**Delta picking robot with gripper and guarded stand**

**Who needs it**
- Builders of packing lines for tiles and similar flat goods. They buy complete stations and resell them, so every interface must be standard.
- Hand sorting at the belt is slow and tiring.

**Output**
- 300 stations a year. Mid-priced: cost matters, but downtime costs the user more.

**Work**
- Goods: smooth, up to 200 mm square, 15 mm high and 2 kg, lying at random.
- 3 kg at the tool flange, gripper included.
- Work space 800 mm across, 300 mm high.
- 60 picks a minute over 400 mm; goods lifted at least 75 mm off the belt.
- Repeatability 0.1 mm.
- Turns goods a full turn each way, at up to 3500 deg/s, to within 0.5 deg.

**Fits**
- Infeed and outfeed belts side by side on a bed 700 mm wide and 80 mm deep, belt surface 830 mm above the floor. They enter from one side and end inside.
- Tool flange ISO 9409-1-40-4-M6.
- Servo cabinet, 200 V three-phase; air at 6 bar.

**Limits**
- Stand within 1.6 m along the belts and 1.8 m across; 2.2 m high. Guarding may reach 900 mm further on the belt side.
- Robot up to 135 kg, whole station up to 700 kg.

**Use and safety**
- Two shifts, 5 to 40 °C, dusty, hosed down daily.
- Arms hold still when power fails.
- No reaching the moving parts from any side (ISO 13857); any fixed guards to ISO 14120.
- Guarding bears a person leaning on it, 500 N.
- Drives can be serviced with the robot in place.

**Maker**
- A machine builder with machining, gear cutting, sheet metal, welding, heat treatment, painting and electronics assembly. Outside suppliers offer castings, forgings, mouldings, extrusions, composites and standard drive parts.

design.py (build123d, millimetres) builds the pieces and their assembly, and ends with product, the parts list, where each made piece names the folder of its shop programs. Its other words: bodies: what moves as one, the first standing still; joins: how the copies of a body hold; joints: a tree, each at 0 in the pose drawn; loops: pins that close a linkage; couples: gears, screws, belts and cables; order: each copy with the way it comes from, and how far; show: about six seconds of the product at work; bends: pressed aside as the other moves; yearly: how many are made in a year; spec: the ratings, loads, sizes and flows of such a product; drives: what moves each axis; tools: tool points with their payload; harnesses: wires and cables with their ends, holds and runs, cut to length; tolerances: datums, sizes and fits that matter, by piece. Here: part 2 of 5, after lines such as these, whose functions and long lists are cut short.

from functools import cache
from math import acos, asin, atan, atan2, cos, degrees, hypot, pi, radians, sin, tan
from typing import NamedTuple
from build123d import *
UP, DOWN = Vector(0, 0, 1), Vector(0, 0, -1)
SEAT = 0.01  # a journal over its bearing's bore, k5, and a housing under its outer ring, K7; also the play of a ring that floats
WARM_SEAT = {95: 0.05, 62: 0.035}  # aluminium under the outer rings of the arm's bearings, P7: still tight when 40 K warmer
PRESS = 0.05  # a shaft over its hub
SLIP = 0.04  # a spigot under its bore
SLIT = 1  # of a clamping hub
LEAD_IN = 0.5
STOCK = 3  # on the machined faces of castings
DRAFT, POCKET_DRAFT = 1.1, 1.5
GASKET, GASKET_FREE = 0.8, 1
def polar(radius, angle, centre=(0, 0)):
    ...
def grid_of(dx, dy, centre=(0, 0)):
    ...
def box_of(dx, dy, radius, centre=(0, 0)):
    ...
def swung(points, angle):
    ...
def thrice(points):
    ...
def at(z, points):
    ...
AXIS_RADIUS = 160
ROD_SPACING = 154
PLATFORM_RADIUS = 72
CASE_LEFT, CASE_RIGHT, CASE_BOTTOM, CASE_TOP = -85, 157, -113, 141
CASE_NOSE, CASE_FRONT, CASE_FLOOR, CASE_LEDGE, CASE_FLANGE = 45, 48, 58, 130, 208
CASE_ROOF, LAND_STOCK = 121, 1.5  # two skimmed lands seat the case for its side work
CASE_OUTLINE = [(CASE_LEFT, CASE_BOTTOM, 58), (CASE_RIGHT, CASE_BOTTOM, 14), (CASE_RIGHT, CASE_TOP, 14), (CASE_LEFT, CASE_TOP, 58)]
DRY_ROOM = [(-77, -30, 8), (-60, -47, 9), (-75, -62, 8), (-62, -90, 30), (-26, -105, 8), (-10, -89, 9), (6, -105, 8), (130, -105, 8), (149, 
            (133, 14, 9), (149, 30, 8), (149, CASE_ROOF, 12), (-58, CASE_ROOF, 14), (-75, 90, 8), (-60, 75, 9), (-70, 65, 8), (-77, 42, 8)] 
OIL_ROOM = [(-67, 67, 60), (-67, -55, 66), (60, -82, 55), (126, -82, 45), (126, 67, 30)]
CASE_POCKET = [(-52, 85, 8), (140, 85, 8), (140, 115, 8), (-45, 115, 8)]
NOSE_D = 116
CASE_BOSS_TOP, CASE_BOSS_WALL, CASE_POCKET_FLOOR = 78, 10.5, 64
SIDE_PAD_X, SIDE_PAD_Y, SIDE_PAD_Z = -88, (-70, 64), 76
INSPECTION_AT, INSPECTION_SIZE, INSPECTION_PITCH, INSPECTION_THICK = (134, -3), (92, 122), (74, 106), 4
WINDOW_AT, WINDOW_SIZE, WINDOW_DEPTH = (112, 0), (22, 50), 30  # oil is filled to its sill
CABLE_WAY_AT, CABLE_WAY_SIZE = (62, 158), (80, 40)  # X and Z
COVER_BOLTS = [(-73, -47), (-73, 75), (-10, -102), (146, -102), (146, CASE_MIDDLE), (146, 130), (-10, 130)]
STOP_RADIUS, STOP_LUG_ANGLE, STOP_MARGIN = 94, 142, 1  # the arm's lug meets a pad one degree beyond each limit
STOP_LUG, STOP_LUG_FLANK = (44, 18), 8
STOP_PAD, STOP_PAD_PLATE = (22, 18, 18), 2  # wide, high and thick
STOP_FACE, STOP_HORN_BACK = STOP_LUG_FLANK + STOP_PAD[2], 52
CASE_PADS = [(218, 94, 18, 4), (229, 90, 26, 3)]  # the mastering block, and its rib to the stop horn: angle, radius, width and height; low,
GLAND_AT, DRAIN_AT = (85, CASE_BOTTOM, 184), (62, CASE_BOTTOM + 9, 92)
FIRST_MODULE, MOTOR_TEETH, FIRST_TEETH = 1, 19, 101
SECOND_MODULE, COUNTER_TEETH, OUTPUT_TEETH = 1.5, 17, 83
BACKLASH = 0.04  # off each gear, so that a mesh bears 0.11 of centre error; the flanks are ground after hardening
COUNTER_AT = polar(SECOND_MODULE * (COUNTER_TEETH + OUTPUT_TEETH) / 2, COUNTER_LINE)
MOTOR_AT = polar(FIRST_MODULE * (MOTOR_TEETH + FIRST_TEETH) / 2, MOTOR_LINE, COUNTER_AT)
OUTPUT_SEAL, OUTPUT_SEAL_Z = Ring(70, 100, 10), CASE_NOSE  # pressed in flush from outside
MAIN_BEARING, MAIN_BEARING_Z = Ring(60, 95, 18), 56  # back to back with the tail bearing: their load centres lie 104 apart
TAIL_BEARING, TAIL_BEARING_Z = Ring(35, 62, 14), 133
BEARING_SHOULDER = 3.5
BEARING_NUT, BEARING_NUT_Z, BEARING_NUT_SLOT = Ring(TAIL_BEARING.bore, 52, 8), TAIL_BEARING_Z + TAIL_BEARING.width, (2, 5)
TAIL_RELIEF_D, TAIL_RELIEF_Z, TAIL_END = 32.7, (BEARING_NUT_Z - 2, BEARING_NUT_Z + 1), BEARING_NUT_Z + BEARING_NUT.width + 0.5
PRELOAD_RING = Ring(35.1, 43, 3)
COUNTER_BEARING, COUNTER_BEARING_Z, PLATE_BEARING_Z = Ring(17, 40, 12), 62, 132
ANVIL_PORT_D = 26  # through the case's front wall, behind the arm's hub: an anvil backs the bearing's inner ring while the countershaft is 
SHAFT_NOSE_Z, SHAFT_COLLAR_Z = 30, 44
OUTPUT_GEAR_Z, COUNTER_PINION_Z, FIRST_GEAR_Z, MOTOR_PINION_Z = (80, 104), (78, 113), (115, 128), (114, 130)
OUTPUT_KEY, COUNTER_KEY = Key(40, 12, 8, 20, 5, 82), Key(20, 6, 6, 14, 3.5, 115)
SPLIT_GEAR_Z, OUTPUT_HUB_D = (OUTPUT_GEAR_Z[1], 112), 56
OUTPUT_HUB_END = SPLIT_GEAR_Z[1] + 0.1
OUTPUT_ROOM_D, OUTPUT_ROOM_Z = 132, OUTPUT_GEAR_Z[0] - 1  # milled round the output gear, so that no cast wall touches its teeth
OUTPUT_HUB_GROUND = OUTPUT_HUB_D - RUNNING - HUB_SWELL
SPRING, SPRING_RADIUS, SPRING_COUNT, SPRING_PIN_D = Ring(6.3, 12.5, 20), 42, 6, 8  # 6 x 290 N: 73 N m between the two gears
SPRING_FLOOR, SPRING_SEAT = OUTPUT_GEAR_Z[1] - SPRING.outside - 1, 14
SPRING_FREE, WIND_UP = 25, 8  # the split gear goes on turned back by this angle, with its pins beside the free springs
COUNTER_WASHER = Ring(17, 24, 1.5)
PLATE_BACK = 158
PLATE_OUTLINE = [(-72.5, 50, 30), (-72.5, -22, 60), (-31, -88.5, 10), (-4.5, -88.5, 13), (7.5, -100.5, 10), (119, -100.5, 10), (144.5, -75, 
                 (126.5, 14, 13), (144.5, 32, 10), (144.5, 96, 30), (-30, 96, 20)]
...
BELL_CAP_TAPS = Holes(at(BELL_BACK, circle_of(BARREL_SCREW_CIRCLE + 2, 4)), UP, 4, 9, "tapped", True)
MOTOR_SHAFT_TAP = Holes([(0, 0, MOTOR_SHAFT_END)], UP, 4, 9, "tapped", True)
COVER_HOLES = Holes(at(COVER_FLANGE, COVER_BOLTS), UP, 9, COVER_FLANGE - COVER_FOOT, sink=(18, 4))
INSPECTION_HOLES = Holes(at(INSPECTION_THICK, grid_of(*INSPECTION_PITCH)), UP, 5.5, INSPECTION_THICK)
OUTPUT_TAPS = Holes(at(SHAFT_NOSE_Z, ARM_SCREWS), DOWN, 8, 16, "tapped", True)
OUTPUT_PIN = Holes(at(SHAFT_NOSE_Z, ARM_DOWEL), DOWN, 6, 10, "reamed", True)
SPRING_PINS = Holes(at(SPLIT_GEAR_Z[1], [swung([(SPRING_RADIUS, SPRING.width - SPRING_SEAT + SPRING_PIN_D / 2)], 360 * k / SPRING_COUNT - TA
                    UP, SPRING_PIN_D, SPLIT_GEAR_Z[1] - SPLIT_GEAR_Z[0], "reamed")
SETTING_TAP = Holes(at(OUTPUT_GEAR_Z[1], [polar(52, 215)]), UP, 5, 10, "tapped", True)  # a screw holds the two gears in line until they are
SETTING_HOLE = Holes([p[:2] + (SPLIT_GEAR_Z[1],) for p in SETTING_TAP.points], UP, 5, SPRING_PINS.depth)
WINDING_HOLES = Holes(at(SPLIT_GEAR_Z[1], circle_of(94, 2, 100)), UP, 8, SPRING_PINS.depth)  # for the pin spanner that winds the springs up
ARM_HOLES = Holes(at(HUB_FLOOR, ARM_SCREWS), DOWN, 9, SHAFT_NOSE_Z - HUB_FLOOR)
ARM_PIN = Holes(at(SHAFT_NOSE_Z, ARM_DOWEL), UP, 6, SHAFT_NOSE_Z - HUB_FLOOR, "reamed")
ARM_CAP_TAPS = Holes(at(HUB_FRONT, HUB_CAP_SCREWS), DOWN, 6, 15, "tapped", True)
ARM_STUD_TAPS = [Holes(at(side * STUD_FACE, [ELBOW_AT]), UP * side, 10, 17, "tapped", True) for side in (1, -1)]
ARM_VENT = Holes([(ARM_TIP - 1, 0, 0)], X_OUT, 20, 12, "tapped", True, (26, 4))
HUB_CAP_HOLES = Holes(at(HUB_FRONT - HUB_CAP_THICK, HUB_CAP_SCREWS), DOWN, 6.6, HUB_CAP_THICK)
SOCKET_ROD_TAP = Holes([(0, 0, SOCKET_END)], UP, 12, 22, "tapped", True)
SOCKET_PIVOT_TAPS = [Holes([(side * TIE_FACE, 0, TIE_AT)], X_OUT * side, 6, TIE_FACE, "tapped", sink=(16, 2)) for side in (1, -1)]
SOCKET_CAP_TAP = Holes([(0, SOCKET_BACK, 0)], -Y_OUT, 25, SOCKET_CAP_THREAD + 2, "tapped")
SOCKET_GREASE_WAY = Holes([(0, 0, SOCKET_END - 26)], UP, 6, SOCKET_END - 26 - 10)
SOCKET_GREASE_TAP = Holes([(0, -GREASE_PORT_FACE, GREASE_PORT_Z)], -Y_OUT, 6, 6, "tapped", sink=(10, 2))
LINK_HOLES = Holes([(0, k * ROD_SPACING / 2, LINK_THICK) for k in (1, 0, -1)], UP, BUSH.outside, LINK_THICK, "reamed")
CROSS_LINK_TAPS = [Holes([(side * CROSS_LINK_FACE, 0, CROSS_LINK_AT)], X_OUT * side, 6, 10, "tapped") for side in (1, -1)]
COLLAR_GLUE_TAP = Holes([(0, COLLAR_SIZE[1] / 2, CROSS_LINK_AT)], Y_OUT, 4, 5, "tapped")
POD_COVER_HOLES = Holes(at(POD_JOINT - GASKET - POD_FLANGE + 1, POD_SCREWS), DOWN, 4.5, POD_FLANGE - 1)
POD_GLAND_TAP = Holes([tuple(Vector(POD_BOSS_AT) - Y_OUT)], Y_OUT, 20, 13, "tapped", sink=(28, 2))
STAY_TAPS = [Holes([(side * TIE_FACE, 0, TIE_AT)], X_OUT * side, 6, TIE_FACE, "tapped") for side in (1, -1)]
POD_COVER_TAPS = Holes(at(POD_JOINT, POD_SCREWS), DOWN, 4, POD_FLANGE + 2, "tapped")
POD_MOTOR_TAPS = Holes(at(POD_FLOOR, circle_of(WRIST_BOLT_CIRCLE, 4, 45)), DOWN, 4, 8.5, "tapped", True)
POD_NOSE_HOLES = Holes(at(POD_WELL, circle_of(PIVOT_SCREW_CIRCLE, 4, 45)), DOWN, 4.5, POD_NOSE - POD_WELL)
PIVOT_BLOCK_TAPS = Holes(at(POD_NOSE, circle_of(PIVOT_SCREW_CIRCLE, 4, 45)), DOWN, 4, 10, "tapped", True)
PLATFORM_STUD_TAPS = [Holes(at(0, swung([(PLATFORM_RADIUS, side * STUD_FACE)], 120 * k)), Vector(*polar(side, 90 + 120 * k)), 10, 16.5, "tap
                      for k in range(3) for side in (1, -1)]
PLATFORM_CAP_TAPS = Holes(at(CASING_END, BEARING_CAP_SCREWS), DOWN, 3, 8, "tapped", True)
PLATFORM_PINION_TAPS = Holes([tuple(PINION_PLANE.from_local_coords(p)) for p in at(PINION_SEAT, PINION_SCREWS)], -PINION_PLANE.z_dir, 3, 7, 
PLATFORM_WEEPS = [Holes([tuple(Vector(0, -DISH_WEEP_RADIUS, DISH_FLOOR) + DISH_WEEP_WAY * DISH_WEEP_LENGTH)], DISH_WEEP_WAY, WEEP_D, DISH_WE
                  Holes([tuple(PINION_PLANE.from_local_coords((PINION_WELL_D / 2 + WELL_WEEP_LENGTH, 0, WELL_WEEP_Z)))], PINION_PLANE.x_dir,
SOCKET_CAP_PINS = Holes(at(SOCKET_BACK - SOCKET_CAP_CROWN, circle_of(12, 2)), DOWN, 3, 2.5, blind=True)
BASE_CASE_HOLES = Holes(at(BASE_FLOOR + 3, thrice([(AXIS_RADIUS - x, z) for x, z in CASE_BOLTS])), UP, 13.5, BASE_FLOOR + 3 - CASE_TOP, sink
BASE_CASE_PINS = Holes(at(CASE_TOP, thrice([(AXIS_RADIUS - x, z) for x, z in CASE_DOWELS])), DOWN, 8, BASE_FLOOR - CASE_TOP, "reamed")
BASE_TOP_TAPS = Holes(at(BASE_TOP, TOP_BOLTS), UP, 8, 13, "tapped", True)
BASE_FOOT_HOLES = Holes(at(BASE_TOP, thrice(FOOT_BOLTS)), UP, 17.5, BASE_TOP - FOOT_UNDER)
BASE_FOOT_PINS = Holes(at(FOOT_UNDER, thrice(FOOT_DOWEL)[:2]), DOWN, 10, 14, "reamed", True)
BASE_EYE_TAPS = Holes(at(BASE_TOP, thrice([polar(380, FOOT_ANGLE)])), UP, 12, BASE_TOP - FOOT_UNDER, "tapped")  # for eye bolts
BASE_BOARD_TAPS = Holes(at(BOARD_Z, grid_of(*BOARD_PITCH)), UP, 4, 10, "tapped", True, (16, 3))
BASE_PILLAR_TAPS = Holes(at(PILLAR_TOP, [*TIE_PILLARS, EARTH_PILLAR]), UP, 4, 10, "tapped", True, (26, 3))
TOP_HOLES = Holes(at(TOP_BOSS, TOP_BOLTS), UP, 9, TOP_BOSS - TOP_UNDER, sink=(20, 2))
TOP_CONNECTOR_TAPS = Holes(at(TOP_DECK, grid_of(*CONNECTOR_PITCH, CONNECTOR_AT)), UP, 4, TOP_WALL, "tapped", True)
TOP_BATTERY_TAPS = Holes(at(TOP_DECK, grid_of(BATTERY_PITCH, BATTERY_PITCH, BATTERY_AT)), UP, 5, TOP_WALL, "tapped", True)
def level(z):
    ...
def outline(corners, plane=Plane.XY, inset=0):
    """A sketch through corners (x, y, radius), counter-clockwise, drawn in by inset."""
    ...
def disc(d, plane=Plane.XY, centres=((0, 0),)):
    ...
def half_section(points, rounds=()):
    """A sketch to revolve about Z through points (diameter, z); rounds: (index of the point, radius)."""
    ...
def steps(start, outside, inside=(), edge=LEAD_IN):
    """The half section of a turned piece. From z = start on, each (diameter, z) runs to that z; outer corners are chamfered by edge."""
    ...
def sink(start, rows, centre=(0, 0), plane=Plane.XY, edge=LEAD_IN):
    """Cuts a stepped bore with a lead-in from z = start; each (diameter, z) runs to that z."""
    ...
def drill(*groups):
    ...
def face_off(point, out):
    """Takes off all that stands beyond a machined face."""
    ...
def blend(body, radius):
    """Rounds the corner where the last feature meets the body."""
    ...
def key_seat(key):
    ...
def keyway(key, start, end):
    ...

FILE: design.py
def slit(clamp):
    for z, wide, long in (((clamp.mouth + clamp.root) / 2, SLIT, abs(clamp.root - clamp.mouth)), (clamp.cross_slit, clamp.outside + 2, SLIT)):
        with Locations((0, 0, z)):
            Box(clamp.outside, wide, long, align=(Align.MAX, Align.CENTER, Align.CENTER), mode=Mode.SUBTRACT)
    drill(clamp.hole, clamp.tap)


def radial_pad(angle, radius, width):
    return swung(box_of(16, width, 2.5, (radius - 8, 0)), angle)


def hexagon(flats, z):
    with BuildSketch(level(z)) as sketch:
        RegularPolygon(flats / 2, 6, major_radius=False)
    return sketch.sketch


def drafted(sketch, height, draft, edge=0):
    """A block that narrows from its sketch over height (negative: downward), with its far edge rounded."""
    face = sketch.face()
    way = UP if height > 0 else DOWN
    with BuildPart() as block:
        extrude(face if face.normal_at().dot(way) > 0 else -face, abs(height), taper=draft)
        if edge:
            fillet(block.faces().sort_by(Axis((0, 0, 0), way))[-1].edges(), edge)
    return block.part


def involute(angle):
    return tan(angle) - angle


def spur_teeth(module, teeth, z, thinned=BACKLASH, addendum=1):
    """The outline of a 20 degree spur gear or spline, with a tooth on +X."""
    pitch = module * teeth / 2
    base, root, tip = pitch * cos(radians(20)), pitch - 1.25 * module, pitch + addendum * module
    low = max(base, root)
    radii = [low + (tip - low) * (k / 4) ** 1.5 for k in range(5)]
    half = [degrees((pi * module / 2 - thinned) / 2 / pitch + involute(radians(20)) - involute(acos(base / r))) for r in radii]
    with BuildSketch(level(z)) as sketch:
        edges = []
        for middle in (360 * k / teeth for k in range(teeth)):
            for side in (-1, 1):
                flank = [Vector(polar(r, middle + side * a)) for r, a in zip(radii, half)]
                edges += [Edge.make_spline(flank)] + [Edge.make_line(polar(root, middle + side * half[0]), flank[0]) for _ in range(root < base)]
            edges.append(Edge.make_three_point_arc(*[polar(tip, middle + k * half[-1]) for k in (-1, 0, 1)]))
            edges.append(Edge.make_three_point_arc(*[polar(root, middle + a) for a in (half[0], 180 / teeth, 360 / teeth - half[0])]))
        make_face(edges)
    return sketch.sketch


def bevel_angles(teeth):
    """Pitch and tip cone of the pinion or its gear, and the profile shift."""
    cone, shift = (PINION_CONE, BEVEL_SHIFT) if teeth == PINION_TEETH else (radians(PINION_LEAN) - PINION_CONE, -BEVEL_SHIFT)
    return cone, cone + (BEVEL_ADDENDUM + shift) * BEVEL_MODULE / CONE_DISTANCE, shift


def bevel_teeth(teeth, apex, z):
    """The section at z through straight bevel teeth: spherical involutes with a full round root, a tooth on +X."""
    cone, tip, shift = bevel_angles(teeth)
    base_sine = sin(cone) * cos(radians(20))
    base = pi / 2 - acos(base_sine)

    def unrolled(angle):
        roll = acos(min(1, cos(angle) / cos(base)))
        return roll / base_sine - atan(tan(roll) / base_sine)

    low = max(base + 0.0002, cone - 0.95 * BEVEL_MODULE / CONE_DISTANCE)
    angles = [low + (tip - low) * (k / 5) ** 1.5 for k in range(6)]
    thick = (pi / 2 + 2 * shift * tan(radians(20)) - BEVEL_BACKLASH / BEVEL_MODULE) / teeth
    flank = [(abs(apex - z) * tan(a), degrees(thick + unrolled(cone) - unrolled(a))) for a in angles]
    root = flank[0][0] * (1 - 0.95 * radians(180 / teeth - flank[0][1]))
    with BuildSketch(level(z)) as sketch:
        edges = []
        for middle in (360 * k / teeth for k in range(teeth)):
            edges.append(Edge.make_spline([Vector(polar(r, middle - a)) for r, a in flank]))
            edges.append(Edge.make_three_point_arc(*[polar(flank[-1][0], middle + k * flank[-1][1]) for k in (-1, 0, 1)]))
            edges.append(Edge.make_spline([Vector(polar(r, middle + a)) for r, a in flank[::-1]]))
            edges.append(Edge.make_three_point_arc(polar(flank[0][0], middle + flank[0][1]), polar(root, middle + 180 / teeth), polar(flank[0][0], middle + 360 / teeth - flank[0][1])))
        make_face(edges)
    return sketch.sketch


# Base
def three_sided(size, radius, feet=False):
    """A triangle with its corners cut off, or drawn out into feet."""
    side, reach = size
    half = (side - reach / 2) / sin(radians(60))
    corners = [(reach, -half, radius), *([(FOOT_REACH, -half, 20), (FOOT_REACH, half, 20)] if feet else []), (reach, half, radius)]
    return thrice(swung(corners, FOOT_ANGLE))


@cache
def base_casting():
    parting = BASE_TOP + STOCK
    tub = three_sided(TUB_SIZE, 50)
    with BuildPart() as base:
        add(drafted(outline(three_sided(RIM_SIZE, 40, feet=True), level(parting)), BASE_RIM - 4 - parting, 2, 4))
        add(drafted(outline(tub, level(parting)), CASE_TOP - STOCK - parting, TUB_SLOPE))
        for k in range(3):
            foot = swung(box_of(118, 124, 17, (FOOT_REACH - 62, 0)), FOOT_ANGLE + 120 * k)
            add(drafted(outline(foot, level(parting)), FOOT_UNDER - STOCK - parting, 2))
        add(drafted(outline(tub, level(parting), BASE_WALL), BASE_FLOOR - parting, TUB_SLOPE, 6), mode=Mode.SUBTRACT)
        for k in range(3):  # ribs from the feet toward the middle
            rib = swung(box_of(236, 11, 4, (208, 0)), FOOT_ANGLE + 120 * k)
            add(drafted(outline(rib, level(BASE_FLOOR - 1)), 30, 3, 2))
        for x, y, z in BASE_CASE_HOLES.points:
            add(drafted(disc(34, level(BASE_FLOOR - 1), [(x, y)]), z + 3 - BASE_FLOOR, 15))
        for holes, d in ((BASE_BOARD_TAPS, 11), (BASE_PILLAR_TAPS, PILLAR_D)):
            for x, y, z in holes.points:
                add(drafted(disc(d, level(BASE_FLOOR - 1), [(x, y)]), z + 3 - BASE_FLOOR, 5))
    return base.part


def cable_way(k):
    return swung(box_of(*CABLE_WAY_SIZE, 12, (AXIS_RADIUS - CABLE_WAY_AT[0], CABLE_WAY_AT[1])), 120 * k)


def foot_pad(k):
    return swung(box_of(100, 170, 11, (FOOT_PAD_FROM + 50, 0)), FOOT_ANGLE + 120 * k)


def make_base():
    with BuildPart() as base:
        add(base_casting())
        face_off((0, 0, BASE_TOP), UP)
        face_off((0, 0, CASE_TOP), DOWN)
        for k in range(3):
            extrude(outline(foot_pad(k), level(FOOT_UNDER)), -2 * STOCK, mode=Mode.SUBTRACT)
            extrude(outline(cable_way(k), level(CASE_TOP)), BASE_FLOOR + 1 - CASE_TOP, mode=Mode.SUBTRACT)
        drill(BASE_CASE_HOLES, BASE_CASE_PINS, BASE_TOP_TAPS, BASE_FOOT_HOLES, BASE_FOOT_PINS, BASE_EYE_TAPS, BASE_BOARD_TAPS, BASE_PILLAR_TAPS)
    return base.part


@cache
def top_cover_casting():
    parting = TOP_UNDER - STOCK
    with BuildPart() as cover:
        add(drafted(outline(three_sided(RIM_SIZE, 40), level(parting)), TOP_FLANGE - parting, 3, 3))
        with BuildPart():
            revolve(half_section([(0, parting), (TOP_SKIRT_D + 14, parting), (TOP_DECK_D, TOP_DECK - 1), (0, TOP_DECK - 1)], [(2, 12)]))
            with Locations(*at(TOP_FLANGE - 4, TOP_BOLTS)):
                Cone(TOP_BOSS_D[0] / 2, TOP_BOSS_D[1] / 2, TOP_BOSS + 6 - TOP_FLANGE, align=(Align.CENTER, Align.CENTER, Align.MIN))
        blend(cover, 4)
        for size, centre in (((CONNECTOR_PITCH[0] + 18, CONNECTOR_PITCH[1] + 18), CONNECTOR_AT), ((BATTERY_FLANGE + 6,) * 2, BATTERY_AT)):
            add(drafted(outline(box_of(*size, 10, centre), level(TOP_DECK - 5)), 7, 10))
        inner = 2 * TOP_WALL + 2
        revolve(half_section([(0, parting), (TOP_SKIRT_D + 14 - inner, parting), (TOP_DECK_D - inner + 7, TOP_DECK - TOP_WALL), (0, TOP_DECK - TOP_WALL)], [(2, 8)]), mode=Mode.SUBTRACT)
        for x, y, z in TOP_CONNECTOR_TAPS.points + TOP_BATTERY_TAPS.points:
            add(drafted(disc(BLIND_BOSS_D, level(z - TOP_WALL + 1), [(x, y)]), -BLIND_BOSS_HIGH - 1, 10, 2))
    return cover.part

def top_windows():
    return [box_of(*CONNECTOR_WINDOW, 5, CONNECTOR_AT), box_of(BATTERY_WINDOW, BATTERY_WINDOW, 8, BATTERY_AT)]


def make_top_cover():
    with BuildPart() as cover:
        add(top_cover_casting())
        face_off((0, 0, TOP_UNDER), DOWN)
        face_off((0, 0, TOP_DECK), UP)
        for window in top_windows():
            extrude(outline(window, level(TOP_DECK)), -TOP_WALL - 1, mode=Mode.SUBTRACT)
        drill(TOP_HOLES, TOP_CONNECTOR_TAPS, TOP_BATTERY_TAPS)
    return cover.part


def make_top_gasket():
    with BuildPart() as gasket:
        extrude(outline(three_sided(RIM_SIZE, 40), inset=3), GASKET_FREE)
        extrude(outline(three_sided(TUB_SIZE, 50), inset=BASE_WALL - 1), GASKET_FREE, mode=Mode.SUBTRACT)
        extrude(disc(TOP_HOLES.d, centres=TOP_BOLTS), GASKET_FREE, mode=Mode.SUBTRACT)
    return gasket.part


def make_junction_board():
    with BuildPart() as board:
        extrude(outline(box_of(*BOARD_SIZE, 3)), BOARD_THICK)
        extrude(disc(4.3, centres=grid_of(*BOARD_PITCH)), BOARD_THICK, mode=Mode.SUBTRACT)
    return board.part


# Arm drive
def stop_horn(angle, side):
    """The wedge that backs a stop pad, with stock on its face."""
    inner, outer, face = STOP_RADIUS - STOP_PAD[0] / 2 - 4, STOP_RADIUS + STOP_PAD[0] / 2 + 3, STOP_FACE - STOCK - 1
    return swung([(x, side * y, 5) for x, y in ((inner, face), (outer + 2, face), (outer - 12, STOP_HORN_BACK), (inner - 8, STOP_HORN_BACK))][::side], angle)


def stop_seat(angle, side, spare):
    """The floor under a stop pad, as far as the horn's face."""
    long = STOP_PAD[2] + spare
    return swung(box_of(STOP_PAD[0] + 2 * spare, long, 6.5, (STOP_RADIUS, side * (STOP_FACE - long / 2))), angle)


@cache
def gear_case_casting():
    parting, ledge, boss_top = CASE_FLANGE + STOCK, CASE_LEDGE + STOCK, CASE_BOSS_TOP + LAND_STOCK
    shell = [(x + LAND_STOCK * (x == CASE_RIGHT), y + (2 * STOCK if y == CASE_TOP else -LAND_STOCK), r) for x, y, r in CASE_OUTLINE]
    pad = box_of(20, SIDE_PAD_Y[1] - SIDE_PAD_Y[0] + 4, 5, (SIDE_PAD_X + 5, sum(SIDE_PAD_Y) / 2))
    with BuildPart() as case:
        add(drafted(outline(shell, level(parting)), CASE_FRONT - parting, DRAFT, 9))
        add(drafted(outline(pad, level(parting)), SIDE_PAD_Z - parting, DRAFT))
        fillet(case.edges(Select.NEW).filter_by(lambda edge: edge.center().Z < CASE_FLANGE), 2.5)
        add(drafted(disc(NOSE_D, level(CASE_FRONT + 1)), CASE_NOSE - STOCK - CASE_FRONT - 1, 15))
        blend(case, 2.5)
        for stop in STOPS:
            add(drafted(outline(stop_horn(*stop), level(CASE_FRONT + 7)), CASE_NOSE - STOP_PAD[1] - CASE_FRONT - 7, 2, 2))
            add(drafted(outline(stop_seat(*stop, 1), level(CASE_FRONT + 7)), CASE_NOSE - STOCK - CASE_FRONT - 7, 5))
        for *place, high in CASE_PADS:
            add(drafted(outline(radial_pad(*place), level(CASE_FRONT + 7)), -high - 7, 5))
        add(drafted(outline(DRY_ROOM, level(parting)), ledge - parting, POCKET_DRAFT, 3), mode=Mode.SUBTRACT)
        for room, floor in ((OIL_ROOM, CASE_FLOOR), (CASE_POCKET, CASE_POCKET_FLOOR)):
            add(drafted(outline(room, level(ledge)), floor - ledge, POCKET_DRAFT, 5), mode=Mode.SUBTRACT)
        for centre, d in case_bosses():
            add(drafted(disc(d, level(CASE_FLOOR - 1), [centre]), boss_top + 1 - CASE_FLOOR, 5, 2))
        add(drafted(disc(main_bore()[-1][0] - 2 * STOCK, level(boss_top)), CASE_FLOOR + 2 - boss_top, 5, 3), mode=Mode.SUBTRACT)
    return case.part


def case_bosses():
    return [(centre, bearing.outside + 2 * CASE_BOSS_WALL) for centre, bearing in (((0, 0), MAIN_BEARING), (COUNTER_AT, COUNTER_BEARING))]


def main_bore():
    """From outside: the seal, the main bearing and its shoulder."""
    return [(OUTPUT_SEAL.outside, OUTPUT_SEAL_Z + OUTPUT_SEAL.width), (MAIN_BEARING.outside - WARM_SEAT[MAIN_BEARING.outside], MAIN_BEARING_Z + MAIN_BEARING.width),
            (MAIN_BEARING.outside - 2 * BEARING_SHOULDER, CASE_BOSS_TOP)]


def counter_bore():
    return [(COUNTER_BEARING.outside - SEAT, COUNTER_BEARING_Z), (COUNTER_BEARING.outside - 6, COUNTER_BEARING_Z - 2)]


def make_gear_case():
    with BuildPart() as case:
        add(gear_case_casting())
        for point, out in (((0, 0, CASE_FLANGE), UP), ((0, CASE_TOP, 0), Y_OUT), ((SIDE_PAD_X, 0, 0), -X_OUT), ((CASE_RIGHT, 0, 0), X_OUT), (GLAND_AT, -Y_OUT)):
            face_off(point, out)
        for seat in (disc(NOSE_D + 8, level(CASE_NOSE)), *[outline(stop_seat(*stop, 10), level(CASE_NOSE)) for stop in STOPS]):
            extrude(seat, -STOP_PAD[1] - 1, mode=Mode.SUBTRACT)
        extrude(outline(PLATE_OUTLINE, level(CASE_LEDGE), -0.5), 10, mode=Mode.SUBTRACT)
        for centre, d in case_bosses():
            extrude(disc(d, level(CASE_BOSS_TOP), [centre]), STOCK, mode=Mode.SUBTRACT)
        extrude(disc(OUTPUT_ROOM_D, level(OUTPUT_ROOM_Z)), CASE_LEDGE - OUTPUT_ROOM_Z, mode=Mode.SUBTRACT)
        seal_seat, *bearing_seat = main_bore()
        sink(CASE_NOSE, [seal_seat])
        sink(seal_seat[1], bearing_seat)
        sink(CASE_BOSS_TOP, counter_bore(), COUNTER_AT)
        sink(CASE_FRONT, [(ANVIL_PORT_D, COUNTER_BEARING_Z)], COUNTER_AT)
        extrude(outline(box_of(*CABLE_WAY_SIZE, 12, CABLE_WAY_AT), Plane.XZ.offset(-CASE_TOP)), CASE_TOP - CASE_ROOF + 3, mode=Mode.SUBTRACT)
        extrude(outline(box_of(*WINDOW_SIZE, 9, WINDOW_AT), Plane.ZY.offset(-SIDE_PAD_X)), -WINDOW_DEPTH, mode=Mode.SUBTRACT)
        drill(CASE_COVER_TAPS, CASE_PLATE_TAPS, CASE_PLATE_PINS, CASE_TOP_TAPS, CASE_TOP_PINS, CASE_SIDE_TAPS, *CASE_STOP_TAPS, CASE_GLAND_TAP, CASE_DRAIN_TAP)
    return case.part


def tail_bore():
    """From the motor's side: the end cap and the tail bearing, and its shoulder."""
    return [(TAIL_BEARING.outside - WARM_SEAT[TAIL_BEARING.outside], TAIL_BEARING_Z), (TAIL_BEARING.outside - 2 * BEARING_SHOULDER, CASE_LEDGE)]


def floating_bore():
    """From the gears' side: the countershaft's bearing floats in it, against a wave washer."""
    floor = PLATE_BEARING_Z + COUNTER_BEARING.width + WAVE_ROOM
    return [(COUNTER_BEARING.outside + SEAT, floor), (COUNTER_BEARING.outside - 2 * BEARING_SHOULDER, floor + 1)]


def make_bearing_plate():
    """Closes the oil room on liquid gasket, holds the rear bearings and carries the motor. Two threads jack it off its dowels."""
    with BuildPart() as plate:
        extrude(outline(PLATE_OUTLINE, level(CASE_LEDGE)), PLATE_BACK - CASE_LEDGE)
        sink(PLATE_BACK, tail_bore())
        sink(CASE_LEDGE, floating_bore(), COUNTER_AT)
        sink(PLATE_BACK, [(O_RING_SEAT[0], PLATE_BACK - O_RING_SEAT[1]), (MOTOR_PILOT_D, CASE_LEDGE)], MOTOR_AT)
        drill(PLATE_HOLES, PLATE_PINS, PLATE_MOTOR_TAPS, PLATE_JACK_TAPS)
    return plate.part


def cover_body(start, inset=0, root_inset=0):
    """The cover's box, with a flute over each of the two outer bolts."""
    with BuildPart() as body:
        loft([outline(COVER_ROOT, level(start), root_inset), outline(COVER_TIP, level(COVER_END - inset), inset)], ruled=True)
        fillet(body.faces().sort_by(Axis.Z)[-1].edges(), COVER_EDGE - inset * 0.8)
        with Locations(*at(start, COVER_BOLTS[:2])):
            Cone(FLUTE_RADII[0] + root_inset, FLUTE_RADII[1] + inset, COVER_END - start, rotation=(0, 0, 180), align=(Align.CENTER, Align.CENTER, Align.MIN), mode=Mode.SUBTRACT)
    return body.part


@cache
def drive_cover_casting():
    parting = COVER_FOOT - STOCK
    with BuildPart() as cover:
        add(drafted(outline(CASE_OUTLINE, level(parting)), COVER_FLANGE + 1 - parting, 2, 1.5))
        add(cover_body(parting))
        blend(cover, 2.5)
        add(cover_body(parting, COVER_WALL, COVER_ROOT_WALL), mode=Mode.SUBTRACT)
    return cover.part


def make_drive_cover():
    with BuildPart() as cover:
        add(drive_cover_casting())
        face_off((0, 0, COVER_FOOT), DOWN)
        drill(COVER_HOLES)
    return cover.part


def make_cover_gasket():
    with BuildPart() as gasket:
        extrude(outline(CASE_OUTLINE, inset=0.5), GASKET_FREE)
        extrude(outline(DRY_ROOM), GASKET_FREE, mode=Mode.SUBTRACT)
        extrude(disc(COVER_HOLES.d, centres=COVER_BOLTS), GASKET_FREE, mode=Mode.SUBTRACT)
    return gasket.part


def make_inspection_cover():
    with BuildPart() as cover:
        extrude(outline(box_of(*INSPECTION_SIZE, 8)), INSPECTION_THICK)
        drill(INSPECTION_HOLES)
    return cover.part


def make_inspection_gasket():
    with BuildPart() as gasket:
        extrude(outline(box_of(*INSPECTION_SIZE, 8)), GASKET_FREE)
        extrude(outline(box_of(*WINDOW_SIZE, 9, tuple(Vector(WINDOW_AT) - Vector(INSPECTION_AT)))), GASKET_FREE, mode=Mode.SUBTRACT)
        drill(INSPECTION_HOLES)
    return gasket.part


def output_shaft_steps():
    """The arm's pilot, the collar that the seal runs on, the main journal, the gear's shoulder and seat, the tail journal, and the nut's relief and thread."""
    return [(MAIN_BEARING.bore - SLIP, SHAFT_COLLAR_Z), (OUTPUT_SEAL.bore, MAIN_BEARING_Z), (MAIN_BEARING.bore + SEAT, MAIN_BEARING_Z + MAIN_BEARING.width), (MAIN_BEARING.bore - 2, OUTPUT_GEAR_Z[0]),
            (OUTPUT_KEY.shaft + PRESS, OUTPUT_HUB_END - 0.6), (TAIL_BEARING.bore + SEAT, TAIL_RELIEF_Z[0]), (TAIL_RELIEF_D, TAIL_RELIEF_Z[1]), (BEARING_NUT.bore, TAIL_END)]


def make_output_shaft():
    with BuildPart() as shaft:
        revolve(steps(SHAFT_NOSE_Z, output_shaft_steps()))
        key_seat(OUTPUT_KEY)
        drill(OUTPUT_TAPS, OUTPUT_PIN)
    return shaft.part


def spring_pockets():
    """A bed for each spring at its free length and its pin, and across its end a slot that leaves the spring a flat seat."""
    wide, long = SPRING.outside + 0.5, SPRING_FREE + SPRING_PIN_D + 2
    shapes = (box_of(wide, long, 3.2, (SPRING_RADIUS, long / 2 - SPRING_SEAT)), box_of(wide + 6.4, 7, 3.2, (SPRING_RADIUS, 3.5 - SPRING_SEAT)))
    return [outline(swung(shape, 360 * k / SPRING_COUNT), level(SPRING_FLOOR)) for k in range(SPRING_COUNT) for shape in shapes]


def output_gear_blank(stock=0):
    start, end = OUTPUT_GEAR_Z
    with BuildPart() as gear:
        extrude(spur_teeth(SECOND_MODULE, OUTPUT_TEETH, start), end + stock - start, dir=UP)
        revolve(steps(end - 1, [(OUTPUT_HUB_GROUND, OUTPUT_HUB_END + stock)], edge=LEAD_IN + stock))
        sink(start, [(OUTPUT_KEY.shaft, OUTPUT_HUB_END + stock)])
    return gear.part


def make_output_gear():
    with BuildPart() as gear:
        add(output_gear_blank())
        keyway(OUTPUT_KEY, OUTPUT_GEAR_Z[0], OUTPUT_HUB_END)
        for pocket in spring_pockets():
            extrude(pocket, OUTPUT_GEAR_Z[1] - SPRING_FLOOR, mode=Mode.SUBTRACT)
        drill(SETTING_TAP)
    return gear.part


def split_gear_blank(stock=0):
    start, end = SPLIT_GEAR_Z[0] - stock, SPLIT_GEAR_Z[1] + stock
    with BuildPart() as gear:
        extrude(spur_teeth(SECOND_MODULE, OUTPUT_TEETH, start), end - start, dir=UP)
        sink(start, [(OUTPUT_HUB_D, end)], edge=LEAD_IN + stock)
    return gear.part


def make_split_gear():
    """Turns on the output gear's hub, between ground faces. Springs press it against the pinion's other flanks, so that the mesh has no play."""
    with BuildPart() as gear:
        add(split_gear_blank())
        drill(SPRING_PINS, SETTING_HOLE, WINDING_HOLES)
    return gear.part


def make_output_spacer():
    """Its flange keeps the split gear on its hub, and its far end seats the preload ring."""
    end = TAIL_BEARING_Z - PRELOAD_RING.width
    with BuildPart() as spacer:
        revolve(steps(OUTPUT_HUB_END, [(OUTPUT_HUB_D + 7, OUTPUT_HUB_END + 2), (PRELOAD_RING.outside, end)], [(PRELOAD_RING.bore, end)]))
    return spacer.part


def make_preload_ring():
    """Ground to measure, 0.04 under the gap that it fills: with the nut tight against it, the arm's bearings have 1.5 kN of rigid preload."""
    return make_ring(PRELOAD_RING)


def make_countershaft():
    with BuildPart() as shaft:
        journal = COUNTER_BEARING.bore + SEAT
        revolve(steps(COUNTER_BEARING_Z, [(journal, COUNTER_BEARING_Z + COUNTER_BEARING.width), (COUNTER_BEARING.bore + 4, COUNTER_PINION_Z[0] + 1),
                                          (COUNTER_KEY.shaft + PRESS, PLATE_BEARING_Z - 2), (journal, PLATE_BEARING_Z + COUNTER_BEARING.width)]))
        extrude(spur_teeth(SECOND_MODULE, COUNTER_TEETH, COUNTER_PINION_Z[0]), COUNTER_PINION_Z[1] - COUNTER_PINION_Z[0], dir=UP)
        key_seat(COUNTER_KEY)
    return shaft.part


def make_first_gear():
    hub = (COUNTER_PINION_Z[1], PLATE_BEARING_Z - COUNTER_WASHER.width)
    with BuildPart() as gear:
        extrude(spur_teeth(FIRST_MODULE, FIRST_TEETH, FIRST_GEAR_Z[0]), FIRST_GEAR_Z[1] - FIRST_GEAR_Z[0], dir=UP)
        revolve(steps(hub[0], [(COUNTER_KEY.shaft + 16, hub[1])]))
        sink(hub[0], [(COUNTER_KEY.shaft, hub[1])])
        keyway(COUNTER_KEY, *hub)
    return gear.part


def make_motor_flange():
    end = BARREL_Z[0] + BARREL_SPIGOT
    with BuildPart() as flange:
        extrude(outline(box_of(MOTOR_SQUARE, MOTOR_SQUARE, 9), level(PLATE_BACK)), BARREL_Z[0] - PLATE_BACK)
        revolve(steps(MOTOR_PILOT_Z, [(MOTOR_PILOT_D - MOTOR_PILOT_PLAY, FRONT_BEARING_Z), (STATOR.outside - BARREL_PLAY, end)]))
        sink(end, [(FRONT_BEARING.outside - SEAT, FRONT_BEARING_Z), (MOTOR_SEAL.outside, MOTOR_SEAL_Z), (MOTOR_SEAL.bore + 5, MOTOR_PILOT_Z)])
        drill(FLANGE_HOLES, FLANGE_SCREW_HOLES)
    return flange.part


def make_motor_barrel():
    with BuildPart() as barrel:
        revolve(steps(BARREL_Z[0], [(BARREL_D, BARREL_Z[1])], [(STATOR.outside, BARREL_Z[0] + BARREL_SPIGOT + 1), (END_WINDING.outside + 3, STATOR_Z + END_WINDING.width), (STATOR.outside, BARREL_Z[1])]))
        with Locations((0, RECEPTACLE_Y, RECEPTACLE_Z)):
            Box(BARREL_D, 10, RECEPTACLE_SIZE[2] + 2, align=(Align.CENTER, Align.MIN, Align.CENTER), mode=Mode.SUBTRACT)
        drill(BARREL_FRONT_TAPS, BARREL_REAR_TAPS, BARREL_LEAD_HOLE, BARREL_SIDE_TAPS)
    return barrel.part


def make_end_bell():
    """The rear bearing floats in it, against a wave washer."""
    seat_end = REAR_BEARING_Z + REAR_BEARING.width + WAVE_ROOM
    with BuildPart() as bell:
        revolve(steps(BARREL_Z[1] - BARREL_SPIGOT, [(STATOR.outside - SLIP, BARREL_Z[1]), (BARREL_D, BELL_BACK)],
                      [(REAR_BEARING.outside + SLIP, seat_end), (REAR_BEARING.outside - 7, BELL_BACK - PILOT_DEPTH), (BRAKE_PILOT_D, BELL_BACK)]))
        drill(BELL_HOLES, BELL_BRAKE_TAPS, BELL_CAP_TAPS)
    return bell.part


def encoder_flat():
    return outline(box_of(16, 24, 4.2, (ENCODER_Z + 8, 0)), Plane((ENCODER_FLAT, 0, 0), x_dir=UP, z_dir=X_OUT))


def make_motor_shaft():
    """The first pinion is cut on its nose, and passes through the seal."""
    with BuildPart() as shaft:
        revolve(steps(MOTOR_PINION_Z[1] - 1, [(MOTOR_NECK_D, MOTOR_NECK_END), (FRONT_BEARING.bore + SEAT, FRONT_BEARING_Z + FRONT_BEARING.width), (FRONT_BEARING.bore + 5, ROTOR_Z),
                                              (ROTOR.bore + PRESS, ROTOR_Z + ROTOR.width + 1), (REAR_BEARING.bore + 5, REAR_BEARING_Z), (REAR_BEARING.bore + SEAT, BELL_BACK),
                                              (BRAKE_HUB.bore + SEAT, ENCODER_Z - 1), (ENCODER_HUB.bore - SLIP / 2, MOTOR_SHAFT_END)]))
        extrude(spur_teeth(FIRST_MODULE, MOTOR_TEETH, MOTOR_PINION_Z[0]), MOTOR_PINION_Z[1] - MOTOR_PINION_Z[0], dir=UP)
        key_seat(BRAKE_KEY)
        extrude(encoder_flat(), 1, mode=Mode.SUBTRACT)
        drill(MOTOR_SHAFT_TAP)
    return shaft.part


def cap_body(inset):
    """The cup on its flange. The wall keeps its thickness round the bend between them."""
    with BuildPart() as body:
        add(drafted(disc(BARREL_D, level(BELL_BACK - inset)), CAP_WALL, 2))
        add(drafted(disc(CAP_D - 2 * inset, level(BELL_BACK)), CAP_END - inset - BELL_BACK, 2, 4 - inset))
        root = body.faces().filter_by(Plane.XY).sort_by(Axis.Z)[1].inner_wires()[0]
        fillet(root.edges(), CAP_WALL / 2 + inset)
    return body.part


def make_encoder_cap():
    with BuildPart() as cap:
        add(cap_body(0))
        add(drafted(outline(swung(box_of(*TONGUE_SIZE[:2], 1, (TONGUE_RADIUS, 0)), TONGUE_ANGLE), level(BELL_BACK)), TONGUE_SIZE[2], 1))
        blend(cap, TONGUE_ROOT)
        add(cap_body(CAP_WALL), mode=Mode.SUBTRACT)
        for x, y, dx, dy in (ENCODER_SOCKET, BRAKE_SOCKET):
            extrude(outline(box_of(dx + 1, dy + 1, 1, (x, y)), level(CAP_END)), -CAP_WALL - 1, mode=Mode.SUBTRACT)
        extrude(disc(4.5, level(BELL_BACK), [p[:2] for p in BELL_CAP_TAPS.points]), CAP_WALL, mode=Mode.SUBTRACT)
    return cap.part


# Upper arm
def arm_tube(wall):
    with BuildPart() as tube:
        for x, high, wide in ARM_ROWS:
            with BuildSketch(Plane.YZ.offset(x)):
                Ellipse(high - wall + 0.01, wide - wall)
        loft()
    return tube.part

@cache
def arm_skin():
    lug = swung(box_of(*STOP_LUG, 3, (STOP_RADIUS + STOP_PAD[0] / 2 + 1 - STOP_LUG[0] / 2, 0)), STOP_LUG_ANGLE)
    with BuildPart() as arm:
        front, back = HUB_FRONT - STOCK, HUB_BACK + STOCK
        revolve(half_section([(0, front), (HUB_D - 3, front), (HUB_D, 0), (HUB_D - 2, back), (0, back)], [(1, 6), (3, 4), (2, 100)]))
        add(arm_tube(0))
        blend(arm, 4)
        add([drafted(outline(ARM_HEAD), side * (STUD_FACE + 2), DRAFT) for side in (1, -1)])
        add(drafted(outline(lug), back, 2))
        for *place, high in HUB_PADS:
            add(drafted(outline(radial_pad(*place)), high, 2))
    return arm.part


@cache
def arm_room():
    """The hub's room, scalloped between the cap's screws, and the bore of the tube."""
    scallops = [corner for x, y in HUB_CAP_SCREWS for corner in swung([(68, -22, 8), (48, 0, 10), (68, 22, 8)], degrees(atan2(y, x)))]
    with BuildPart() as room:
        add(drafted(outline(scallops, level(HUB_FRONT + 8)), HUB_FLOOR - 2 - HUB_FRONT - 8, POCKET_DRAFT, 4))
        extrude(disc(HUB_ROOM_D - 10, level(HUB_FRONT + 9)), -9 - STOCK)
        add(arm_tube(ARM_WALL))
        extrude(disc(ARM_VENT_D, Plane.YZ.offset(ARM_ROWS[-1][0] - 5)), ARM_TIP + 10 - ARM_ROWS[-1][0])
    return room.part


def make_upper_arm():
    with BuildPart() as arm:
        add(arm_skin())
        add(arm_room(), mode=Mode.SUBTRACT)
        for z, side in ((HUB_BACK, 1), (HUB_FRONT, -1)):
            extrude(disc(HUB_D + 60, level(z)), side * 2 * STOCK, mode=Mode.SUBTRACT)
            face_off((0, 0, side * STUD_FACE), UP * side)
        extrude(disc(ARM_GATE_D, Plane.YZ.offset(ARM_GATE_X)), -STOCK, mode=Mode.SUBTRACT)
        sink(HUB_BACK, [(MAIN_BEARING.bore, SHAFT_NOSE_Z)])
        sink(HUB_FRONT, [(HUB_CAP_BORE, HUB_FRONT + HUB_CAP_SPIGOT + 1), (MAIN_BEARING.bore + 4, HUB_FLOOR)])
        drill(ARM_HOLES, ARM_PIN, ARM_CAP_TAPS, *ARM_STUD_TAPS, ARM_VENT)
    return arm.part


def make_clamp_disc():
    """Spreads the pull of the arm's six screws, class 12.9, over the casting."""
    with BuildPart() as clamp:
        with BuildSketch():
            Circle(MAIN_BEARING.bore / 2 + 1)
            with Locations(*ARM_SCREWS):
                Circle(ARM_HOLES.d / 2, mode=Mode.SUBTRACT)
        extrude(amount=CLAMP_DISC_THICK)
    return clamp.part


def make_hub_cap():
    with BuildPart() as cap:
        end = HUB_FRONT + HUB_CAP_SPIGOT
        revolve(steps(HUB_FRONT - HUB_CAP_THICK, [(HUB_CAP_D, HUB_FRONT), (HUB_CAP_BORE - 0.1, end)], edge=1))
        drill(HUB_CAP_HOLES)
    return cap.part


# Rods
def stud_blank(ball_d=BALL_D):
    relief_d, relief = STUD_RELIEF
    with BuildPart() as stud:
        Sphere(ball_d / 2)
        revolve(half_section([(0, 0), (STUD_NECK_D, 0), (STUD_NECK_D, STUD_NECK), (STUD_COLLAR_D, STUD_COLLAR), (STUD_COLLAR_D, STUD_SHOULDER), (relief_d, STUD_SHOULDER), (relief_d, STUD_SHOULDER + relief),
                              (10, STUD_SHOULDER + relief), (10, STUD_END - 1), (8, STUD_END), (0, STUD_END)], [(2, 6), (5, 1), (6, 1)]))
        face_off((0, 0, 1.5 - BALL_D / 2), DOWN)
    return stud.part


def make_ball_stud():
    with BuildPart() as stud:
        add(stud_blank())
        for side in (1, -1):
            with Locations((side * (STUD_FLATS / 2 + 2), 0, (STUD_NECK + STUD_SEAT) / 2)):
                Box(4, STUD_COLLAR_D, STUD_SEAT - STUD_NECK, mode=Mode.SUBTRACT)
    return stud.part


def socket_blank():
    with BuildPart() as socket:
        with BuildSketch(Plane.XZ) as profile:
            Circle(SOCKET_D / 2)
            Rectangle(SOCKET_NECK_D, SOCKET_COLLAR, align=(Align.CENTER, Align.MIN))
            fillet(profile.vertices().filter_by_position(Axis.Y, 1, SOCKET_D / 2), SOCKET_BLEND)
            split(bisect_by=Plane.YZ)
        revolve()
        revolve(half_section([(0, SOCKET_COLLAR - 3), (SOCKET_NECK_D, SOCKET_COLLAR - 3), (SOCKET_COLLAR_D, SOCKET_COLLAR), (SOCKET_COLLAR_D, SOCKET_END - 1), (SOCKET_COLLAR_D - 2, SOCKET_END), (0, SOCKET_END)]))
    return socket.part


def make_socket():
    across = Plane((0, 0, 0), x_dir=X_OUT, z_dir=Y_OUT)
    with BuildPart() as socket:
        add(socket_blank())
        extrude(disc(SOCKET_D + 14, across.offset(SOCKET_MOUTH)), SOCKET_D / 2, mode=Mode.SUBTRACT)
        face_off((0, SOCKET_BACK, 0), -Y_OUT)
        sink(SOCKET_BACK, [(LINER_D, LINER_WIDTH)], plane=across, edge=0)
        sink(SOCKET_MOUTH, [(BOOT_RIM_D, SOCKET_THROAT), (SOCKET_THROAT_D, 0)], plane=across, edge=0)
        drill(SOCKET_CAP_TAP, SOCKET_ROD_TAP, SOCKET_GREASE_WAY, SOCKET_GREASE_TAP, *SOCKET_PIVOT_TAPS)
    return socket.part


def make_liner():
    """The gap between a pair lets grease through to the ball, and lets the cap take up play."""
    with BuildPart() as liner:
        revolve(steps(LINER_GAP / 2, [(LINER_D - SLIP, LINER_WIDTH)], edge=0.3))
        Sphere((BALL_D + BALL_PLAY) / 2, mode=Mode.SUBTRACT)
    return liner.part


def make_socket_cap():
    with BuildPart() as cap:
        revolve(steps(SOCKET_BACK - SOCKET_CAP_CROWN, [(BALL_D + 1, SOCKET_BACK), (SOCKET_CAP_TAP.d, SOCKET_BACK + SOCKET_CAP_THREAD), (LINER_D - 0.4, -LINER_WIDTH)]))
        sink(-LINER_WIDTH, [(BALL_D - 0.5, -BALL_D / 2 - 1)], edge=0.3)
        drill(SOCKET_CAP_PINS)
    return cap.part


def make_rod_sleeve():
    d, bore, floor = SOCKET_ROD_TAP.d, TUBE.outside + GLUE, SLEEVE_END - SLEEVE_DEPTH
    with BuildPart() as sleeve:
        revolve(half_section([(0, SLEEVE_TIP), (d - 2.4, SLEEVE_TIP), (d, SLEEVE_TIP + 1.2), (d, SLEEVE_THREAD_END), (SLEEVE_D, SLEEVE_THREAD_END + 8), (SLEEVE_D, SLEEVE_END - 0.3), (SLEEVE_D - 0.6, SLEEVE_END),
                              (bore + 0.6, SLEEVE_END), (bore, SLEEVE_END - 0.3), (bore, floor), (0, floor)]))
        extrude(hexagon(SLEEVE_FLATS, SLEEVE_TIP), SLEEVE_END - SLEEVE_TIP, mode=Mode.INTERSECT)
    return sleeve.part


def link_outline():
    with BuildSketch() as sketch:
        SlotCenterToCenter(ROD_SPACING, LINK_WIDTH, rotation=90)
        Circle(LINK_BOSS_D / 2)
        fillet(sketch.vertices().filter_by_position(Axis.Y, -LINK_BOSS_D, LINK_BOSS_D), 8)
    return sketch.sketch


def link_slot(side):
    with BuildSketch() as sketch:
        with Locations((0, side * ROD_SPACING / 4)):
            SlotOverall(*LINK_SLOT, rotation=90)
    return sketch.sketch


def make_link_plate():
    with BuildPart() as plate:
        extrude(link_outline(), LINK_THICK)
        for side in (1, -1):
            extrude(link_slot(side), LINK_THICK, mode=Mode.SUBTRACT)
        drill(LINK_HOLES)
    return plate.part


def make_rod_collar():
    """Bonded last, where the wrist motor's links put it: the adhesive goes in through a side hole, which a screw closes."""
    with BuildPart() as collar:
        start = CROSS_LINK_AT - COLLAR_SIZE[2] / 2
        extrude(outline(box_of(*COLLAR_SIZE[:2], 4), level(start)), COLLAR_SIZE[2])
        sink(start + COLLAR_SIZE[2], [(TUBE.outside + GLUE, start)])
        drill(*CROSS_LINK_TAPS, COLLAR_GLUE_TAP)
    return collar.part


# Wrist motor unit
def pod_body(inset):
    start = POD_JOINT - GASKET + 2
    return drafted(outline(POD_SECTION, level(start), inset), POD_TOP + inset - start, DRAFT, 9 - inset)


@cache
def pod_cover_skin():
    with BuildPart() as cover:
        add(pod_body(0))
        add(drafted(outline(POD_RIM, level(POD_JOINT - GASKET + 2)), -POD_FLANGE - 1, 2))
        extrude(disc(POD_BOSS_D + 4, Plane(Vector(POD_BOSS_AT) - Y_OUT * 20, z_dir=Y_OUT)), 20, taper=5)
        blend(cover, 2.5)
        thick, root, tip = STAY_SECTION
        loft([outline(box_of(thick, root, 4), level(POD_TOP + 1)), outline(box_of(thick - 3, tip, 4), level(STAY_TIP))], ruled=True)
        blend(cover, 5)
    return cover.part


def pod_room():
    """The motor's room, and the hollow of the stay."""
    thick, root, _ = (size - 2 * POD_WALL - 1 for size in STAY_SECTION)
    with BuildPart() as room:
        add(pod_body(POD_WALL))
        loft([outline(box_of(thick, root, 4), level(POD_TOP + POD_WALL + 1)), outline(box_of(thick - 6, root / 2, 4), level(TIE_AT + 16))], ruled=True)
        blend(room, 4)
    return room.part


def stay_flat(side):
    return outline(box_of(44, 44, 8.5, (STAY_FLATS_END - 22, 0)), Plane((side * TIE_FACE, 0, 0), x_dir=UP, z_dir=X_OUT * side))


def make_wrist_motor_cover():
    """Its stay pivots between the elbow's ties, so that the unit hangs on the rods at both ends."""
    with BuildPart() as cover:
        add(pod_cover_skin())
        add(pod_room(), mode=Mode.SUBTRACT)
        face_off((0, 0, POD_JOINT - GASKET), UP)
        for side in (1, -1):
            extrude(stay_flat(side), 2 * STOCK, mode=Mode.SUBTRACT)
        drill(POD_COVER_HOLES, POD_GLAND_TAP, *STAY_TAPS)
    return cover.part


def make_wrist_gasket():
    with BuildPart() as gasket:
        extrude(outline(POD_RIM), GASKET_FREE)
        extrude(outline(POD_SECTION, inset=POD_WALL), GASKET_FREE, mode=Mode.SUBTRACT)
        extrude(disc(POD_COVER_HOLES.d, centres=POD_SCREWS), GASKET_FREE, mode=Mode.SUBTRACT)
    return gasket.part


def reducer_pocket():
    return box_of(WRIST_SQUARE + 2, WRIST_SQUARE + 2, 11)


@cache
def pod_housing_casting():
    parting = POD_JOINT - 2
    with BuildPart() as housing:
        add(drafted(outline(POD_RIM, level(parting)), POD_FLANGE + 4, 2))
        loft([outline(POD_SECTION, level(POD_JOINT + POD_FLANGE)), outline(POD_WAIST, level(POD_FLOOR + 7)), outline(POD_TIP, level(POD_NOSE + 2))], ruled=True)
        blend(housing, 2)
        pocket = [outline(box_of(84, 56, 14, (14, 0)), level(parting)), outline(box_of(71, 54, 13, (8.5, 0)), level(POD_FLOOR - 2))]
        loft(pocket, ruled=True, mode=Mode.SUBTRACT)
        add(drafted(disc(REDUCER_PILOT_D - 4, level(POD_FLOOR - 2)), POD_WELL - POD_FLOOR, 5, 3), mode=Mode.SUBTRACT)
    return housing.part


def make_wrist_motor_housing():
    with BuildPart() as housing:
        add(pod_housing_casting())
        face_off((0, 0, POD_JOINT), DOWN)
        face_off((0, 0, POD_NOSE), UP)
        extrude(outline(reducer_pocket(), level(POD_JOINT)), POD_FLOOR - POD_JOINT, mode=Mode.SUBTRACT)
        sink(POD_FLOOR, [(REDUCER_PILOT_D, POD_WELL), (PIVOT_SPIGOT_D, POD_NOSE)])
        drill(POD_COVER_TAPS, POD_MOTOR_TAPS, POD_NOSE_HOLES)
    return housing.part


def make_pivot_block():
    with BuildPart() as block:
        revolve(steps(POD_NOSE - 3, [(PIVOT_SPIGOT_D - SLIP, POD_NOSE), (PIVOT_BLOCK_D, PIVOT_BLOCK_END)],
                      [(COUPLING.outside + 2, COUPLING_Z + COUPLING.width + 2), (NOSE_BEARING.bore + 1, NOSE_BEARING_Z - 1), (NOSE_BEARING.outside - 3, NOSE_BEARING_Z), (NOSE_BEARING.outside - SEAT, PIVOT_BLOCK_END)]))
        extrude(disc(NOSE_CLIP.outside, level(NOSE_GROOVE[0])), NOSE_GROOVE[1] - NOSE_GROOVE[0], mode=Mode.SUBTRACT)
        for side in (1, -1):
            face_off((side * CROSS_LINK_FACE, 0, 0), X_OUT * side)
        drill(PIVOT_BLOCK_TAPS, *CROSS_LINK_TAPS)
    return block.part


def sleeve_spline():
    return spur_teeth(SPLINE_MODULE, SPLINE_TEETH, COUPLING_BORE_END, 0, 1.25)


def sliding_sleeve_blank():
    end = COUPLING_Z + COUPLING.width
    with BuildPart() as sleeve:
        revolve(steps(COUPLING_Z, [(COUPLING_CLAMP.outside, COUPLING_CLAMP.cross_slit), (COUPLING_NECK_D, COUPLING_BORE_END), (COUPLING.outside, end)],
                      [(COUPLING.bore, COUPLING_BORE_END), (SPLINE_BORE, end)], 0.3))
        sink(end, [(SPLINE_BORE, end - 2)], edge=1.2)
    return sleeve.part


def make_sliding_sleeve():
    """Clamped on the reducer's shaft; the drive shaft slides in its hardened spline."""
    with BuildPart() as sleeve:
        add(sliding_sleeve_blank())
        extrude(sleeve_spline(), COUPLING_Z + COUPLING.width - COUPLING_BORE_END, dir=UP, mode=Mode.SUBTRACT)
        slit(COUPLING_CLAMP)
    return sleeve.part


def spline_end_blank():
    shoulder = SHAFT_TUBE_Z[0]
    neck = [(SPLINE_NECK_D, SPLINE_Z[1]), (SHAFT_TUBE_D, SPLINE_Z[1]), (SHAFT_TUBE_D, SPLINE_NECK_END), (SPLINE_NECK_D, SPLINE_NECK_END)]
    with BuildPart() as end:
        revolve(steps(SPLINE_Z[0], [(SPLINE_MODULE * (SPLINE_TEETH + 2), SPLINE_NECK_END), (NOSE_BEARING.bore - SEAT, shoulder), (SHAFT_PLUG_D, shoulder + SHAFT_PLUG)]))
        revolve(half_section(neck, [(0, 1), (3, 1)]), mode=Mode.SUBTRACT)
    return end.part


def make_spline_end():
    """Its neck lets the hob run out, and keeps the hard teeth away from the weld."""
    start, stop = SPLINE_Z
    with BuildPart() as end:
        add(spline_end_blank())
        extrude(disc(SHAFT_TUBE_D, level(start)) - spur_teeth(SPLINE_MODULE, SPLINE_TEETH, start, SPLINE_PLAY), stop + 1 - start, dir=UP, mode=Mode.SUBTRACT)
    return end.part


def make_shaft_end():
    with BuildPart() as end:
        revolve(steps(0, [(SHAFT_KEY.shaft - SEAT, SHAFT_JOURNAL), (SHAFT_TUBE_D, SHAFT_LAND), (SHAFT_PLUG_D, SHAFT_LAND + SHAFT_PLUG)]))
        key_seat(SHAFT_KEY)
    return end.part


def make_shaft_tube():
    with BuildPart() as tube:
        with BuildSketch(level(SHAFT_TUBE_Z[0])):
            Circle(SHAFT_TUBE_D / 2)
            Circle(SHAFT_TUBE_D / 2 - SHAFT_TUBE_WALL, mode=Mode.SUBTRACT)
        extrude(amount=SHAFT_TUBE_Z[1] - SHAFT_TUBE_Z[0])
    return tube.part


# Platform and wrist
def pinion_boss():
    with BuildPart() as boss:
        rows = ((10, PINION_WELL_D / 2 + 3.5), (PINION_SEAT + 10, PINION_WELL_D / 2 + 2.5), (PINION_ROOM_END + 5, PINION_ROOM_D / 2 + 5))
        loft([outline([(-30, -r - 1, 2), (r, 0.7 - r, r - 1), (r, r - 0.7, r - 1), (-30, r + 1, 2)], level(z)) for z, r in rows], ruled=True)
    return boss.part


def cone_boss():
    """A round pad on the cone; its flanks run up into the deck, so that the pattern draws."""
    half = CONE_BOSS_D / 2
    face = Plane((*polar(CONE_BOSS_FACE, CONE_BOSS_ANGLE), CONE_BOSS_Z), x_dir=polar(1, CONE_BOSS_ANGLE + 90), z_dir=(*polar(1, CONE_BOSS_ANGLE), -tan(radians(3))))
    with BuildPart() as boss:
        extrude(outline([(-half, -half, half - 0.5), (half, -half, half - 0.5), (half + 1, half + 5, 1), (-half - 1, half + 5, 1)], face), -20)
    return boss.part


@cache
def platform_casting():
    with BuildPart() as platform:
        add(drafted(outline(DECK_OUTLINE, level(DECK_HALF)), -2 * DECK_HALF, DRAFT))
        revolve(half_section([(0, 0), (CONE_D, 0), (CONE_D, -DECK_HALF + 1), (CASING_D + 1.4, CONE_END), (CASING_D, CASING_END - 2), (0, CASING_END - 2)], [(3, 15)]))
        blend(platform, 4)
        add(drafted(disc(BRIDGE_D, level(DECK_HALF), [(PLATFORM_RADIUS, 0)]), BRIDGE_UNDER - DECK_HALF, DRAFT, 3))
        add(PINION_PLANE.location * pinion_boss())
        add(cone_boss())
        for reach, wide, under in PINION_RIBS:
            add(drafted(outline(box_of(reach, wide, 6, (reach / 2, 0)), level(BRIDGE_UNDER)), under - BRIDGE_UNDER, 2, 3))
        face_off((0, 0, CASING_END - 2), DOWN)
        revolve(half_section([(0, DECK_HALF), (DISH_D, DECK_HALF), (DISH_D - 2, DISH_RIM), (DISH_FLOOR_D, DISH_FLOOR), (0, DISH_FLOOR)], [(2, 4), (3, 6)]), mode=Mode.SUBTRACT)
    return platform.part


def joint_notch():
    """The room that the universal joint bends in; beyond the studs it opens out over the bridge."""
    half = NOTCH_WIDTH / 2
    return [(NOTCH_BACK, -half, 24), (5, -half, 2), (11, -half - 7, 7), (45, -half - 7, 7), (45, half + 7, 7), (11, half + 7, 7), (5, half, 2), (NOTCH_BACK, half, 24)]


def wrist_bore():
    top = WRIST_BEARING_Z[1] + WRIST_BEARING.width
    return [(GEAR_ROOM_D, GEAR_ROOM_TOP), (WRIST_BEARING.outside + SEAT, top), (WRIST_BEARING.outside - 3, 0)]


def make_platform():
    with BuildPart() as platform:
        add(platform_casting())
        face_off((0, 0, CASING_END), DOWN)
        sink(CASING_END, wrist_bore())
        sink(DISH_FLOOR, [(UPPER_SEAL.outside, UPPER_SEAL_Z)])
        extrude(disc(RIDGE_FLAT_D, Plane(RIDGE_FLAT_AT)), 2 * DECK_HALF, mode=Mode.SUBTRACT)
        extrude(outline(joint_notch(), PINION_PLANE.offset(NOTCH_FLOOR)), -30, mode=Mode.SUBTRACT)
        sink(-30, [(PINION_WELL_D, PINION_SEAT), (PINION_BORE, PINION_BORE_END), (PINION_ROOM_D, PINION_ROOM_END)], plane=PINION_PLANE, edge=0)
        drill(*PLATFORM_STUD_TAPS, PLATFORM_CAP_TAPS, PLATFORM_PINION_TAPS, *PLATFORM_WEEPS)
    return platform.part
